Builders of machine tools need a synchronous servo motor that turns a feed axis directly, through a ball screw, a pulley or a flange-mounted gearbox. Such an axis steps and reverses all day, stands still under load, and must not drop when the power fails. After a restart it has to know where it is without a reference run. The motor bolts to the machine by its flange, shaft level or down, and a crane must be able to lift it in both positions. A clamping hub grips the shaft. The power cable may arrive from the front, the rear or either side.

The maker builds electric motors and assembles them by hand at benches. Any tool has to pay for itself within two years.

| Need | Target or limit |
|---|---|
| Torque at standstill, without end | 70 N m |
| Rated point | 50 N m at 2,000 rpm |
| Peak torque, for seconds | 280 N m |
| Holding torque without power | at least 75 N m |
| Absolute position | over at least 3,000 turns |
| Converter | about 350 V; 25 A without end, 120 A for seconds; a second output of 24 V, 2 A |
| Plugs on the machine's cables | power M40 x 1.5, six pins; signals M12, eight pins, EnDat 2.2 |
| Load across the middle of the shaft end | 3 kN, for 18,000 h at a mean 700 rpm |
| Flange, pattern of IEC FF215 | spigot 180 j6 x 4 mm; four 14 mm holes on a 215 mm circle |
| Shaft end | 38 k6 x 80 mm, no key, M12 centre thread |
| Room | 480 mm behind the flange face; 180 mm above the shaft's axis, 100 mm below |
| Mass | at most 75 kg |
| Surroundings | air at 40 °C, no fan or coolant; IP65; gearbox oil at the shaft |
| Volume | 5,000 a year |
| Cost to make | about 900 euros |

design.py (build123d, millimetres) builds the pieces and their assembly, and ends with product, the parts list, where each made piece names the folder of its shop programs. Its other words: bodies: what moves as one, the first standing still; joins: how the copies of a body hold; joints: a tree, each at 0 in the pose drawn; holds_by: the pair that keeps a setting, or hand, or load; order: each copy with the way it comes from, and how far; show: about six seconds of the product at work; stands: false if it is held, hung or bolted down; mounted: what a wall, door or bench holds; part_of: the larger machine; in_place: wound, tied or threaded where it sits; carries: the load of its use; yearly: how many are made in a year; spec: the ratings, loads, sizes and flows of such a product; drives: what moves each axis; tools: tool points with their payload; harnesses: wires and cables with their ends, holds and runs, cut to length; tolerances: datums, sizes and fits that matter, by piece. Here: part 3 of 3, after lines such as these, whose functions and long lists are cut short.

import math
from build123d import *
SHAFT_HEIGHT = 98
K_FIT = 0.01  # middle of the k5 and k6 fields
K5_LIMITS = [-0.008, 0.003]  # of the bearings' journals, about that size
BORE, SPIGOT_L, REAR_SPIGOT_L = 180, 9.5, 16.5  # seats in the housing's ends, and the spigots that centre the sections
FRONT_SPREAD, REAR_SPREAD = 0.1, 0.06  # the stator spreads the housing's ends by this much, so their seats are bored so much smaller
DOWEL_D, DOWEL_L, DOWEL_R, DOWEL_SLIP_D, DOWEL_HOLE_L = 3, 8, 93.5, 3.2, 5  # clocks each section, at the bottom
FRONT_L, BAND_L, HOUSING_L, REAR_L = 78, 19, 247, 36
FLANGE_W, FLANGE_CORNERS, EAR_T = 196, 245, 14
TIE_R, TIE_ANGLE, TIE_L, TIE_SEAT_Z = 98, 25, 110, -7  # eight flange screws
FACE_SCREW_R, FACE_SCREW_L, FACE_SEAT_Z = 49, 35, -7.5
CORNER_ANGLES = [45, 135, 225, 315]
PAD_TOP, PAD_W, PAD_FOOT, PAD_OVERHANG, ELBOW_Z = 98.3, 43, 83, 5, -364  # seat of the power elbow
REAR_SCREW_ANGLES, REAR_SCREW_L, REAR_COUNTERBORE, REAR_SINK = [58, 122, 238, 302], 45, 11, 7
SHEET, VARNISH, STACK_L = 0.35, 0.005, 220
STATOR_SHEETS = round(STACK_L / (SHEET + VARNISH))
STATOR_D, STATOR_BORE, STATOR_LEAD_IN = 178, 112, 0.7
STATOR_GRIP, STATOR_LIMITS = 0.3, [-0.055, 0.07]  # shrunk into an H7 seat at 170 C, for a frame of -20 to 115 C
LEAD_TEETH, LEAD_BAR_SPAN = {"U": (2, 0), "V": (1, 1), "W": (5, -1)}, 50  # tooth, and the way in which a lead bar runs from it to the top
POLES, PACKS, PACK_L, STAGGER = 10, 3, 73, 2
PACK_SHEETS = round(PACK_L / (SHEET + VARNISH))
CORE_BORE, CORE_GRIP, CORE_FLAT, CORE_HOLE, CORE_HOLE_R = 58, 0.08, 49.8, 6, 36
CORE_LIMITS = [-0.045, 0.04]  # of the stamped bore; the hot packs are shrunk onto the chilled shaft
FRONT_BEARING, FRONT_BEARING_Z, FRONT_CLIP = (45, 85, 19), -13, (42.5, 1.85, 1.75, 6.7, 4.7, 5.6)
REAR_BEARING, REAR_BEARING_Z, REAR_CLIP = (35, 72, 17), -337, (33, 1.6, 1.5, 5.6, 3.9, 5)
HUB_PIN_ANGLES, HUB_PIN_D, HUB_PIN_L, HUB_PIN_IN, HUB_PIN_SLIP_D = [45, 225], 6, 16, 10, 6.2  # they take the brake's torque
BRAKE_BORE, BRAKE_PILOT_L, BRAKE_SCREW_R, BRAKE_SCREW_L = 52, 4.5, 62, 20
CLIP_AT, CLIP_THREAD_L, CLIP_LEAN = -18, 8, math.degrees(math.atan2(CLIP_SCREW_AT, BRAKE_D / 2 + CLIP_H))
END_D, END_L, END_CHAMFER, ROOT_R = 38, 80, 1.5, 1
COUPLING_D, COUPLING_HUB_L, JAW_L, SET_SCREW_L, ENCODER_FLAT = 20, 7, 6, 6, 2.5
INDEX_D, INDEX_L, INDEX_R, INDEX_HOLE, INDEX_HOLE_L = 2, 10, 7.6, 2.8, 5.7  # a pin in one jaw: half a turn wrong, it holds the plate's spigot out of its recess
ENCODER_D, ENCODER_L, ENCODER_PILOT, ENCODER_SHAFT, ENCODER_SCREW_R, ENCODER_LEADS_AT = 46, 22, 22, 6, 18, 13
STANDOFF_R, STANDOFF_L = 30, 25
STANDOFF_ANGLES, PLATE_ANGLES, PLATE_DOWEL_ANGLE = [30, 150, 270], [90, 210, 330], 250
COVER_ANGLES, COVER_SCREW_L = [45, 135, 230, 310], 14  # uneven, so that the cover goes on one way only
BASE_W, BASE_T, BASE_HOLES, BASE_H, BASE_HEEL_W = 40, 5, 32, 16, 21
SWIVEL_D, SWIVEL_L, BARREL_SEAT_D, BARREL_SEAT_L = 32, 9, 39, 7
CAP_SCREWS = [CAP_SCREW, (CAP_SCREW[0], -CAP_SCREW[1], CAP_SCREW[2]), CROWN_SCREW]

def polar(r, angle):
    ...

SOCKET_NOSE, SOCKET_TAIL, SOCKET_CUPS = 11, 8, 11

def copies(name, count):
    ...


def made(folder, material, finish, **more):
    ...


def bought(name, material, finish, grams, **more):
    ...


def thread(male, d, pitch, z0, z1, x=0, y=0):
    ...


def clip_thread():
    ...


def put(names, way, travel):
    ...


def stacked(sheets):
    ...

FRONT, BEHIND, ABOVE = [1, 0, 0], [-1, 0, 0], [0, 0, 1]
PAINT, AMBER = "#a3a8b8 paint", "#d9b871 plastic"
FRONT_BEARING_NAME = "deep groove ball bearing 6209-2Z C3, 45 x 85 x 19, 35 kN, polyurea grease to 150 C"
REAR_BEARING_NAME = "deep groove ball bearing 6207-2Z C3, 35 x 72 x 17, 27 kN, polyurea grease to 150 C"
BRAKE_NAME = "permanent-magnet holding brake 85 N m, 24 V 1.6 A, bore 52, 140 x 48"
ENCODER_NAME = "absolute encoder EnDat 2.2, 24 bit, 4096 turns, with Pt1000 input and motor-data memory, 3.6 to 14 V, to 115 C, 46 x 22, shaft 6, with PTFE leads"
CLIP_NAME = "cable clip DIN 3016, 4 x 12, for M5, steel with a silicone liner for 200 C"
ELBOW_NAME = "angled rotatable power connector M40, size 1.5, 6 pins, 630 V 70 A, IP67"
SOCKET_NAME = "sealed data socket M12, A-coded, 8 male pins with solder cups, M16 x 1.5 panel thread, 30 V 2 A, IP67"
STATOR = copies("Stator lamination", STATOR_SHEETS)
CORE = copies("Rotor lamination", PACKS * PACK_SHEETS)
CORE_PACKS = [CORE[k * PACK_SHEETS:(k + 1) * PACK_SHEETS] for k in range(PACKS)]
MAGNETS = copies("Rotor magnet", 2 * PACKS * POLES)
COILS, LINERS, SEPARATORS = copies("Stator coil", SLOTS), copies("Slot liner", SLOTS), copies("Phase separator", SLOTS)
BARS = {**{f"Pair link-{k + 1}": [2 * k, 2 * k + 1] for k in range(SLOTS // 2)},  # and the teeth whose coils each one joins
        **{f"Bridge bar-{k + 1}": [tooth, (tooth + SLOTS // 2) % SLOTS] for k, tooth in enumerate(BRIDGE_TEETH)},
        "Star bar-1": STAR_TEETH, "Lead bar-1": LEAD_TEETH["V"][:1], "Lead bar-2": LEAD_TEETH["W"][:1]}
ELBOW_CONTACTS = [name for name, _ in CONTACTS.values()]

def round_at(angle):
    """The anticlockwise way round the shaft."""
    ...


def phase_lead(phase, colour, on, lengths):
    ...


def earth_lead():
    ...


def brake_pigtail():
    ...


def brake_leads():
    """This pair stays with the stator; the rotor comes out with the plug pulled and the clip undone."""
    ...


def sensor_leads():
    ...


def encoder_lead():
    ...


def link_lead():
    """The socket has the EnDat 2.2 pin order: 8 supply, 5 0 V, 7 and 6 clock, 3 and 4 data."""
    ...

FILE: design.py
# Supplies, all from the converter in its cabinet, which fuses them, and whose stop circuit takes the torque off and drops the brake:
#   three phases, about 350 V, 25 A (118 A for seconds): power elbow U, V, W -> leads -> four coils a phase in series -> star bar
#   24 V, 1.6 A from the brake output, which has the varistor: power elbow BR+, BR- -> top channel of the stator -> plug -> brake coil
#   12 V, 0.1 A with EnDat 2.2: signal socket -> sensor board (fuse, surge diodes) -> encoder, which also reads the Pt1000
AMPS = 25
ENDAT_CORES = [("GND", "black", 0.1), ("CLK+", "violet", 0.02), ("CLK-", "yellow", 0.02), ("DATA+", "grey", 0.02), ("DATA-", "pink", 0.02)]
TEMPERATURE_CORES = [("T+", "green", 0.001), ("T-", "brown", 0.001)]
HARNESSES = [
    phase_lead("U", "brown", COILS[LEAD_TEETH["U"][0]], (70, 30)), phase_lead("V", "black", "Lead bar-1", (75, 30)), phase_lead("W", "grey", "Lead bar-2", (69, 41)),
    earth_lead(), brake_pigtail(), brake_leads(), sensor_leads(), encoder_lead(), link_lead(),
]

product = {
    "name": "Synchronous servo motor, 100 mm frame, with holding brake",
    "yearly": 5000,
    "pieces": {
        "Housing": made("housing", "aluminium 6061-T6", PAINT),  # the walls under the corner grooves carry the stator's grip
        "Intermediate band": made("band", "aluminium A356", PAINT),
        "Front shield": made("front_shield", "aluminium A356", PAINT, inside="aluminium"),
        "Rear shield": made("rear_shield", "aluminium A356", PAINT, inside="aluminium"),
        "Encoder cover": made("encoder_cover", "aluminium A380", PAINT),
        "Heat barrier": made("heat_barrier", "PPSU", AMBER),
        "Cover gasket": made("cover_gasket", "rubber FKM", "black rubber"),
        "Lead bush": made("lead_bush", "silicone", "#b5472f rubber"),
        "Stator lamination": made("stator_lamination", "electrical steel M270-35A", "steel"),
        "Slot liner": made("slot_liner", "PPSU", AMBER),  # good for 180 C; the class F winding reaches 140 C
        "Phase separator": made("phase_separator", "PPSU", AMBER),
        "Tier disc": made("tier_disc", "mica sheet", "mica"),  # epoxy-bonded phlogopite, commutator grade: the bars are welded on it
        **{name: made(name.lower().replace(" ", "_"), "copper", "copper") for name in ("Pair link", "Bridge bar", "Star bar", "Lead bar")},
        "End insulator": made("end_insulator", "PPS-GF40", "#d9c79a plastic"),
        "Stator coil": made("coil", "copper", "copper", flexible=True),  # soft enamelled wire of class 200, needle-wound in place; rigid once potted
        "Shaft": made("shaft", "steel C45", "ground steel"),
        "Rotor lamination": made("rotor_lamination", "electrical steel M270-35A", "steel"),
        "Balance disc": made("balance_disc", "aluminium 5052-H32", "aluminium"),
        "Seal collar": made("seal_collar", "bearing steel 100Cr6", "ground steel"),
        "Bearing retainer": made("bearing_retainer", "mild steel S235", "zinc steel"),
        "Shaft coupling hub": made("shaft_hub", "aluminium 6061-T6", "aluminium"),
        "Encoder coupling hub": made("encoder_hub", "aluminium 6061-T6", "aluminium"),
        "Encoder plate": made("encoder_plate", "aluminium 6061-T6", "aluminium"),
        "Sensor board": made("sensor_board", "FR4", "green"),
        "Rotor magnet": bought("neodymium magnet N38UH, crowned, 36.3 x 28 x 5", "neodymium", "nickel", 30.5),
        "Rotor band": bought("aramid tape in epoxy, 0.4 thick as wound", "aramid fibre", "#d8c36a plastic", 42),
        "Potting resin": bought("two-part epoxy resin for vacuum potting, mineral-filled, class F", "epoxy resin", "#7a4a22 plastic", 1400),
        "Temperature sensor": bought("Pt1000 winding sensor 4 x 20, reinforced insulation to EN 61800-5-1, tested at 4 kV, to 200 C, with sleeved leads", "polyimide", AMBER, 1),
        "Front bearing outer ring": bought(FRONT_BEARING_NAME, "bearing steel", "ground steel", 205),
        "Front bearing inner ring": bought(FRONT_BEARING_NAME, "bearing steel", "ground steel", 130),
        "Front bearing balls": bought(FRONT_BEARING_NAME, "bearing steel", "ground steel", 80),
        "Rear bearing outer ring": bought(REAR_BEARING_NAME, "bearing steel", "ground steel", 145),
        "Rear bearing inner ring": bought(REAR_BEARING_NAME, "bearing steel", "ground steel", 88),
        "Rear bearing balls": bought(REAR_BEARING_NAME, "bearing steel", "ground steel", 56),
        "Front circlip": bought("shaft circlip DIN 471 45 x 1.75, groove 42.5 x 1.85", "spring steel", "blackened spring steel", 7.2, flexible=True),
        "Rear circlip": bought("shaft circlip DIN 471 35 x 1.5, groove 33 x 1.6", "spring steel", "blackened spring steel", 4.1, flexible=True),
        "Wave washer": bought("wave spring washer for bearing 6207, 70.8 x 61.4 x 1.2, free height 4.8, 400 N at 3", "spring steel", "bright steel", 9),  # twice the rotor's weight
        "Lip seal": bought("rotary shaft seal 50 x 72 x 8, type A, fkm", "rubber FKM", "#17505c rubber", 40),
        "Brake body": bought(BRAKE_NAME, "mild steel S235", "zinc steel", 2450,
                             threads=[*[thread(False, 6, 1, 0, -13, *polar(BRAKE_SCREW_R, a)) for a in CORNER_ANGLES], clip_thread()]),
        "Brake coil": bought(BRAKE_NAME, "copper, potted", "copper", 340),
        "Brake magnet": bought(BRAKE_NAME, "neodymium", "nickel", 140),
        "Brake armature": bought(BRAKE_NAME, "mild steel S235", "nitrided grey steel", 540),
        "Brake flat spring": bought(BRAKE_NAME, "spring steel", "blackened spring steel", 22),
        "Brake hub": bought(BRAKE_NAME, "steel C45", "steel", 600),
        "Brake shim": bought("slotted shim 20 x 16 x 1.5 for M6, stainless steel", "stainless steel 304", "steel", 2.8),
        "Lead clip": bought(CLIP_NAME, "steel", "zinc steel", 3.9),
        "Lead clip liner": bought(CLIP_NAME, "silicone", "black rubber", 0.5),
        "Coupling spider": bought("backlash-free jaw coupling spider 20, Hytrel 64 Shore D, to 120 C", "Hytrel TPC", "green plastic", 1.4),
        "Encoder body": bought(ENCODER_NAME, "aluminium", "aluminium", 95, threads=[thread(False, 3, 0.5, 0, -6.5, *polar(ENCODER_SCREW_R, a)) for a in STANDOFF_ANGLES]),
        "Encoder shaft": bought(ENCODER_NAME, "stainless steel 303", "steel", 5),
        "Standoff": bought("male-female hexagon standoff M3 x 25 + 6, 5.5 across flats, stainless steel", "stainless steel 303", "steel", 5.2,
                           threads=[thread(True, 3, 0.5, -0.75, -6), thread(False, 3, 0.5, STANDOFF_L, STANDOFF_L - 6)]),
        "Signal socket shell": bought(SOCKET_NAME, "brass, nickel plated", "nickel", 18, threads=[thread(True, 16, 1.5, -SOCKET_TAIL, 0)]),
        "Signal socket insert": bought(SOCKET_NAME, "pa66", "black plastic", 2),
        "Signal contact": bought(SOCKET_NAME, "brass, gold plated", "gold", 0.13),
        "Signal socket nut": bought(SOCKET_NAME, "brass, nickel plated", "nickel", 2.8, threads=[thread(False, 16, 1.5, -3, 0)]),
        "Power connector base": bought(ELBOW_NAME, "zinc", PAINT, 68),
        "Power connector elbow": bought(ELBOW_NAME, "zinc", PAINT, 165, threads=[thread(False, 3, 0.5, top, z - 16, x, y) for (x, y, z), top in zip(CAP_SCREWS, (40, 40, 49))]),
        "Power connector cap": bought(ELBOW_NAME, "zinc", PAINT, 70),
        "Power connector barrel": bought(ELBOW_NAME, "brass, nickel plated", "nickel", 42),
        "Power connector insert": bought(ELBOW_NAME, "PA6-GF30 V0", "#5c1216 plastic", 20),
        "Power contact": bought(ELBOW_NAME, "brass, gold plated", "gold", 4.5),
        "Earth contact": bought(ELBOW_NAME, "brass, gold plated", "gold", 4.6),
        "Brake contact": bought(ELBOW_NAME, "brass, gold plated", "gold", 1.4),
        "Connector cap screw": bought("hexalobular pan head screw ISO 14583 M3x14", "steel", PAINT, 1, threads=[thread(True, 3, 0.5, 0, -14)]),
        "Flange screw": bought("hexalobular socket cap screw ISO 14579 M6x110, 10.9", "steel", "blackened steel", 27, threads=[thread(True, 6, 1, 24 - TIE_L, -TIE_L)]),
        "Face screw": bought("hexalobular pan head screw ISO 14583 M6x35, 8.8, sealing coat under the head", "steel", "zinc steel", 10, threads=[thread(True, 6, 1, 0, -FACE_SCREW_L)]),
        "Eye bolt": bought("eye bolt DIN580 M8, 140 kg, steel C15E, zinc-plated", "forged steel C15E", PAINT, 55, threads=[thread(True, 8, 1.25, -13, 0)]),
        "Earth lock washer": bought("spring lock washer M5, DIN 127 B, 5.1 x 9.2 x 1.2", "spring steel", "zinc steel", 0.4),
        "Warning label": bought("self-adhesive warning label, hot surface, triangle 28", "PET", "#f3e45a plastic", 0.1),
        "Rating plate": bought("self-adhesive rating label 70 x 32", "PET", "silver plastic", 0.6),
        # all screws but the earth's and the eye bolt come with a locking coat on the thread
        "Rear screw": {"bought": f"ISO4762 M6x{REAR_SCREW_L}"},
        "Brake screw": {"bought": f"ISO4762 M6x{BRAKE_SCREW_L}"},
        "Earth screw": {"bought": "ISO4762 M5x10"},
        "Clip screw": {"bought": "ISO4762 M5x8"},
        "Cover screw": {"bought": f"ISO4762 M4x{COVER_SCREW_L}"},
        "Connector screw": {"bought": "ISO4762 M4x12", "finish": PAINT},
        "Plate screw": {"bought": "ISO4762 M3x10"},
        "Encoder screw": {"bought": "ISO4762 M3x8"},
        "Board screw": {"bought": "ISO4762 M3x6"},
        "Coupling set screw": {"bought": f"ISO4026 M3x{SET_SCREW_L}"},
        "Dowel": {"bought": f"ISO2338 {DOWEL_D}x{DOWEL_L}"},
        "Retainer dowel": {"bought": f"ISO2338 {HUB_PIN_D}x{HUB_PIN_L}"},
        "Index pin": {"bought": f"ISO2338 {INDEX_D}x{INDEX_L}"},
        "Bearing O-ring": {"bought": "ORING 72x2", "material": "rubber FKM"},
        "Socket O-ring": {"bought": "ORING 17x1.5", "material": "rubber FKM"},
        "Shield O-ring": {"bought": "ORING 169x2", "material": "rubber FKM"},
        "Housing O-ring": {"bought": "ORING 177x2", "material": "rubber FKM"},
        "Connector O-ring": {"bought": "ORING 32.5x1.5", "material": "rubber FKM"},
    },
    "bodies": {
        "frame": ["Housing-1"],
        "rotor": ["Shaft-1", *CORE, *MAGNETS, "Rotor band-1", *copies("Balance disc", 2), "Seal collar-1", "Front bearing inner ring-1", "Front bearing balls-1",
                  "Front circlip-1", "Rear bearing inner ring-1", "Rear bearing balls-1", "Rear circlip-1", "Brake hub-1", "Brake flat spring-1", "Brake armature-1",
                  "Shaft coupling hub-1", "Index pin-1", "Coupling spider-1", "Encoder coupling hub-1", *copies("Coupling set screw", 2), "Encoder shaft-1"],
        "elbow": ["Power connector elbow-1", "Power connector cap-1", "Power connector barrel-1", "Power connector insert-1", *copies("Connector cap screw", 3), *ELBOW_CONTACTS],
    },
    "joins": [
        # the sheets carry a bonding varnish
        *[[a, b, "glue"] for stack in (STATOR, *CORE_PACKS) for a, b in zip(stack, stack[1:])],
        *[[sheet, "Housing-1", "press"] for sheet in STATOR],  # shrunk in, and keyed
        # each pack is shrunk on over its whole length
        *[[sheet, "Shaft-1", "press"] for pack in CORE_PACKS for sheet in (pack[0], pack[-1])],
        # a magnet is bonded to every sheet under it, and so is a liner
        *[[magnet, CORE[(2 * (k // POLES) + 1) * PACK_SHEETS // 4], "glue"] for k, magnet in enumerate(MAGNETS)],
        *[["Rotor band-1", magnet, "glue"] for magnet in MAGNETS],
        ["Balance disc-1", CORE[0], "glue"], ["Balance disc-2", CORE[-1], "glue"],
        # the potting bonds the winding
        *[["Potting resin-1", insulator, "glue"] for insulator in copies("End insulator", 2)],
        *[[coil, liner, "glue"] for coil, liner in zip(COILS, LINERS)],
        *[[liner, STATOR[STATOR_SHEETS // 2], "glue"] for liner in LINERS],
        ["End insulator-1", STATOR[-1], "glue"], ["End insulator-2", STATOR[0], "glue"],
        *[[name, "Potting resin-1", "glue"] for name in (*SEPARATORS, *copies("Tier disc", 3), "Temperature sensor-1")],
        # each stripped tail is laser-welded all round in its eye, 1 deep, under argon and without filler, before the next disc goes on
        *[[bar, COILS[tooth], "weld"] for bar, teeth in BARS.items() for tooth in teeth],
        *[[name, "Shaft-1", "press"] for name in ("Seal collar-1", "Front bearing inner ring-1", "Rear bearing inner ring-1", "Brake hub-1", "Shaft coupling hub-1")],
        ["Index pin-1", "Shaft coupling hub-1", "press"], ["Encoder coupling hub-1", "Encoder shaft-1", "glue"], ["Heat barrier-1", "Rear shield-1", "glue"],
        ["Coupling spider-1", "Shaft coupling hub-1", "press"], ["Coupling spider-1", "Encoder coupling hub-1", "press"],  # preloaded, but plugged by hand
        ["Lip seal-1", "Front shield-1", "press"], ["Lead bush-1", "Rear shield-1", "press"],
        ["Power connector barrel-1", "Power connector elbow-1", "press"],
        *[[name, "Brake body-1", "glue"] for name in ("Brake coil-1", "Brake magnet-1")],  # potted
        *[[name, "Brake flat spring-1", "press"] for name in ("Brake hub-1", "Brake armature-1")],  # riveted; the armature strokes 0.4
        *[[name, "Signal socket insert-1", "press"] for name in ("Signal socket shell-1", *copies("Signal contact", 8))],
        ["Dowel-1", "Intermediate band-1", "press"], ["Dowel-2", "Intermediate band-1", "press"], ["Dowel-3", "Rear shield-1", "press"], ["Dowel-4", "Rear shield-1", "press"],
        *[[pin, "Front shield-1", "press"] for pin in copies("Retainer dowel", 2)],
        ["Warning label-1", "Housing-1", "glue"], ["Rating plate-1", "Housing-1", "glue"],
    ],
    "joints": [{"name": "shaft", "type": "hinge", "on": "frame", "moves": "rotor", "at": [FRONT_BEARING_Z - FRONT_BEARING[2] / 2, 0, SHAFT_HEIGHT], "axis": FRONT},
               # turned once toward the machine's cable
               {"name": "elbow swivel", "type": "hinge", "on": "frame", "moves": "elbow", "at": [ELBOW_Z, 0, SHAFT_HEIGHT + PAD_TOP + BASE_H - SWIVEL_L / 2], "axis": ABOVE,
                "range": [-140, 195], "holds_by": ["Power connector base-1", "Power connector elbow-1"]}],
    # 64 turns a phase at 0.95 T (magnets at 100 C) give 2.8 N m an ampere: 70 N m at standstill within 25 A, 50 N m at 2000 rpm with 18 A
    # and 365 V, and, as the teeth saturate, 280 N m with 118 A. The speed is the rated one; the rotor bears 6000 rpm.
    "drives": [{"joint": "shaft", "by": [COILS[0], MAGNETS[0]], "rated": 50, "peak": 280, "speed": 12000, "brake": True}],
    # With 3 kN across the shaft end the 6209 lasts 20000 h at a feed axis's mean 700 rpm, and 7200 h at a steady 2000 rpm.
    "tools": [{"on": "Shaft-1", "at": [END_L / 2, 0, SHAFT_HEIGHT], "payload_kg": 300}],
    "carries": [{"on": ["Shaft-1"], "newtons": 3000}],
    "order": [
        {"group": "stator", "steps": [
            *stacked(STATOR),
            put("End insulator-1", FRONT, 10), put("End insulator-2", BEHIND, 10), put(LINERS, FRONT, 250),
            {"put": COILS, "in_place": "wound"},
            put(SEPARATORS, FRONT, 250),
            put("Temperature sensor-1", BEHIND, 45),
            put("Tier disc-1", BEHIND, 15), put([*copies("Pair link", 6), "Bridge bar-1"], BEHIND, 15),
            put("Tier disc-2", BEHIND, 15), put("Bridge bar-2", BEHIND, 15),
            put("Tier disc-3", BEHIND, 15), put(["Bridge bar-3", "Star bar-1", *copies("Lead bar", 2)], BEHIND, 15),
            {"put": ["Potting resin-1"], "in_place": "poured"}]},  # under vacuum, with the leads welded on
        {"put": ["Housing-1"]},
        put("@stator", BEHIND, 270),  # into the hot housing, on a mandrel that sets its depth and leads the sheets' noses into the keyway
        {"group": "band", "steps": [
            {"put": ["Intermediate band-1"]},
            put("Dowel-1", FRONT, 20), put("Dowel-2", BEHIND, 20), put("Shield O-ring-1", FRONT, 15), put("Housing O-ring-1", BEHIND, 15)]},
        put("@band", FRONT, 25),  # once the housing is cold
        # The rear shield goes on while the stator's bore is empty: its leads are dressed and inspected through that bore.
        {"group": "rear shield", "steps": [
            {"put": ["Rear shield-1"]},
            put("Dowel-3", FRONT, 25), put("Dowel-4", BEHIND, 15), put("Heat barrier-1", BEHIND, 10),
            put("Housing O-ring-2", FRONT, 20), put("Wave washer-1", FRONT, 35), put("Bearing O-ring-1", FRONT, 25),
            put("Earth lock washer-1", FRONT, 40), put("Earth screw-1", FRONT, 45)]},
        put("@rear shield", BEHIND, 55),
        put(copies("Rear screw", 4), BEHIND, 55),
        put("Lead bush-1", ABOVE, 20),
        put("Connector O-ring-1", ABOVE, 10),
        put("Power connector base-1", ABOVE, 20),
        put(copies("Connector screw", 4), ABOVE, 30),
        put(["Power connector elbow-1", "Power connector barrel-1", "Power connector insert-1", *ELBOW_CONTACTS], ABOVE, 20),
        put("Power connector cap-1", ABOVE, 25),
        put(copies("Connector cap screw", 3), ABOVE, 30),
        {"group": "rotor", "steps": [
            {"put": ["Shaft-1"]},
            put("Balance disc-1", FRONT, 420),
            # the shrinking jig's pins clock each pack to the flat on the shaft's stub
            *[step for k, pack in enumerate(CORE_PACKS) for step in ({"group": f"pack {k + 1}", "steps": stacked(pack)}, put(f"@pack {k + 1}", FRONT, 420))],
            *[put(MAGNETS[first::2 * POLES], [0, *polar(1, first * 360 / POLES)], 15) for first in range(2 * POLES)],
            put("Balance disc-2", FRONT, 200),
            {"put": ["Rotor band-1"], "in_place": "wound"},
            put(["Brake body-1", "Brake coil-1", "Brake magnet-1", "Brake armature-1", "Brake flat spring-1", "Brake hub-1"], FRONT, 180),
            put("Bearing retainer-1", FRONT, 130),
            # the air gap is gauged on the finished rotor, with the retainer drawn against the bearing, and the shims changed to suit
            *[put(name, round_at(angle - 90), 25) for name, angle in zip(copies("Brake shim", 4), CORNER_ANGLES)],
            put(copies("Brake screw", 4), FRONT, 30),
            put(["Front bearing outer ring-1", "Front bearing inner ring-1", "Front bearing balls-1"], FRONT, 120),
            put("Front circlip-1", FRONT, 100),
            put("Seal collar-1", FRONT, 100),
            put(["Rear bearing outer ring-1", "Rear bearing inner ring-1", "Rear bearing balls-1"], BEHIND, 35),
            put("Rear circlip-1", BEHIND, 20),
            {"group": "shaft hub", "steps": [{"put": ["Shaft coupling hub-1"]}, put("Index pin-1", BEHIND, 10)]},
            put("@shaft hub", BEHIND, 15),
            put("Coupling set screw-2", [0, -1, 0], 15)]},
        put("@rotor", FRONT, 330),  # between centres, which keep the magnets off the bore; the front shield waits on the front centre's quill
        put(["Lead clip-1", "Lead clip liner-1"], round_at(CLIP_LEAN), 15),
        put("Clip screw-1", round_at(CLIP_LEAN), 20),
        {"group": "front shield", "steps": [{"put": ["Front shield-1"]}, put(copies("Retainer dowel", 2), BEHIND, 60)]},
        put("@front shield", FRONT, 170),  # over two guide studs in the retainer
        put(copies("Face screw", 4), FRONT, 50),
        put(copies("Flange screw", 8), FRONT, 125),
        put("Lip seal-1", FRONT, 100),
        {"group": "encoder", "steps": [
            {"put": ["Encoder body-1", "Encoder shaft-1"]},
            put("Encoder coupling hub-1", FRONT, 15),
            put("Coupling set screw-1", ABOVE, 15),
            put("Encoder plate-1", FRONT, 25),
            put(copies("Encoder screw", 3), FRONT, 15),
            put(copies("Standoff", 3), BEHIND, 30),
            put("Sensor board-1", BEHIND, 10),
            put(copies("Board screw", 3), BEHIND, 15)]},
        put("Coupling spider-1", BEHIND, 25),
        put("@encoder", BEHIND, 25),
        put(copies("Plate screw", 3), BEHIND, 45),  # the test stand measures the commutation angle, and stores it in the encoder
        {"group": "cover", "steps": [
            {"put": ["Encoder cover-1"]},
            put("Socket O-ring-1", BEHIND, 20),
            put(["Signal socket shell-1", "Signal socket insert-1", *copies("Signal contact", 8)], BEHIND, 30),
            put("Signal socket nut-1", FRONT, 40),
            put("Cover gasket-1", FRONT, 10)]},
        put("@cover", BEHIND, 45),
        put(copies("Cover screw", 4), BEHIND, 50),
        put(copies("Eye bolt", 2), ABOVE, 20),
        put("Warning label-1", ABOVE, 5),
        put("Rating plate-1", [0, 1, 0], 5),
    ],
    "show": [*[{"move": {"shaft": angle}, "seconds": 0.6} for angle in (90, 180, 270)],
             {"move": {"shaft": 1440}, "seconds": 2.4}, {"move": {"shaft": 0}, "seconds": 2}],
    "harnesses": HARNESSES,
    "tolerances": {"Housing": {"features": [{"at": [STATOR_D / 2, 0, -HOUSING_L / 2], "size": "H7"},
                                            {"at": [(BORE - FRONT_SPREAD) / 2, 0, -SPIGOT_L / 2], "size": "H7"},
                                            {"at": [(BORE - REAR_SPREAD) / 2, 0, REAR_SPIGOT_L / 2 - HOUSING_L], "size": "H7"}]},
                   "Stator lamination": {"features": [{"at": [(STATOR_D + STATOR_GRIP) / 2, 0, SHEET / 2], "size": STATOR_LIMITS}]},
                   "Rotor lamination": {"features": [{"at": [CORE_BORE / 2, 0, SHEET / 2], "size": CORE_LIMITS}]},
                   "Shaft": {"features": [{"at": [(bore + K_FIT) / 2, 0, z - width / 2], "size": K5_LIMITS}
                                          for (bore, _, width), z in ((FRONT_BEARING, FRONT_BEARING_Z), (REAR_BEARING, REAR_BEARING_Z))]}},
    "spec": {
        "grams": 65000,
        "size": [502, FLANGE_W, None],
        "mates": [["Front shield-1", "PCD 215"], ["Shaft-1", "M12"]],
        "volts": 350, "watts": 10500, "ip": 65,
        "loads": [{"on": "Shaft-1", "newtons": 3000, "way": [0, 0, -1], "at": [END_L / 2, 0, SHAFT_HEIGHT]},
                  {"joint": "shaft", "newton_metres": 280},
                  # either eye bears the whole motor, should a leg of the sling go slack
                  *[{"on": bolt, "newtons": 650, "way": ABOVE} for bolt in copies("Eye bolt", 2)]],
    },
    "stands": False,
    "mounted": ["Front shield-1"],
    "part_of": "machine tool feed axis",
}
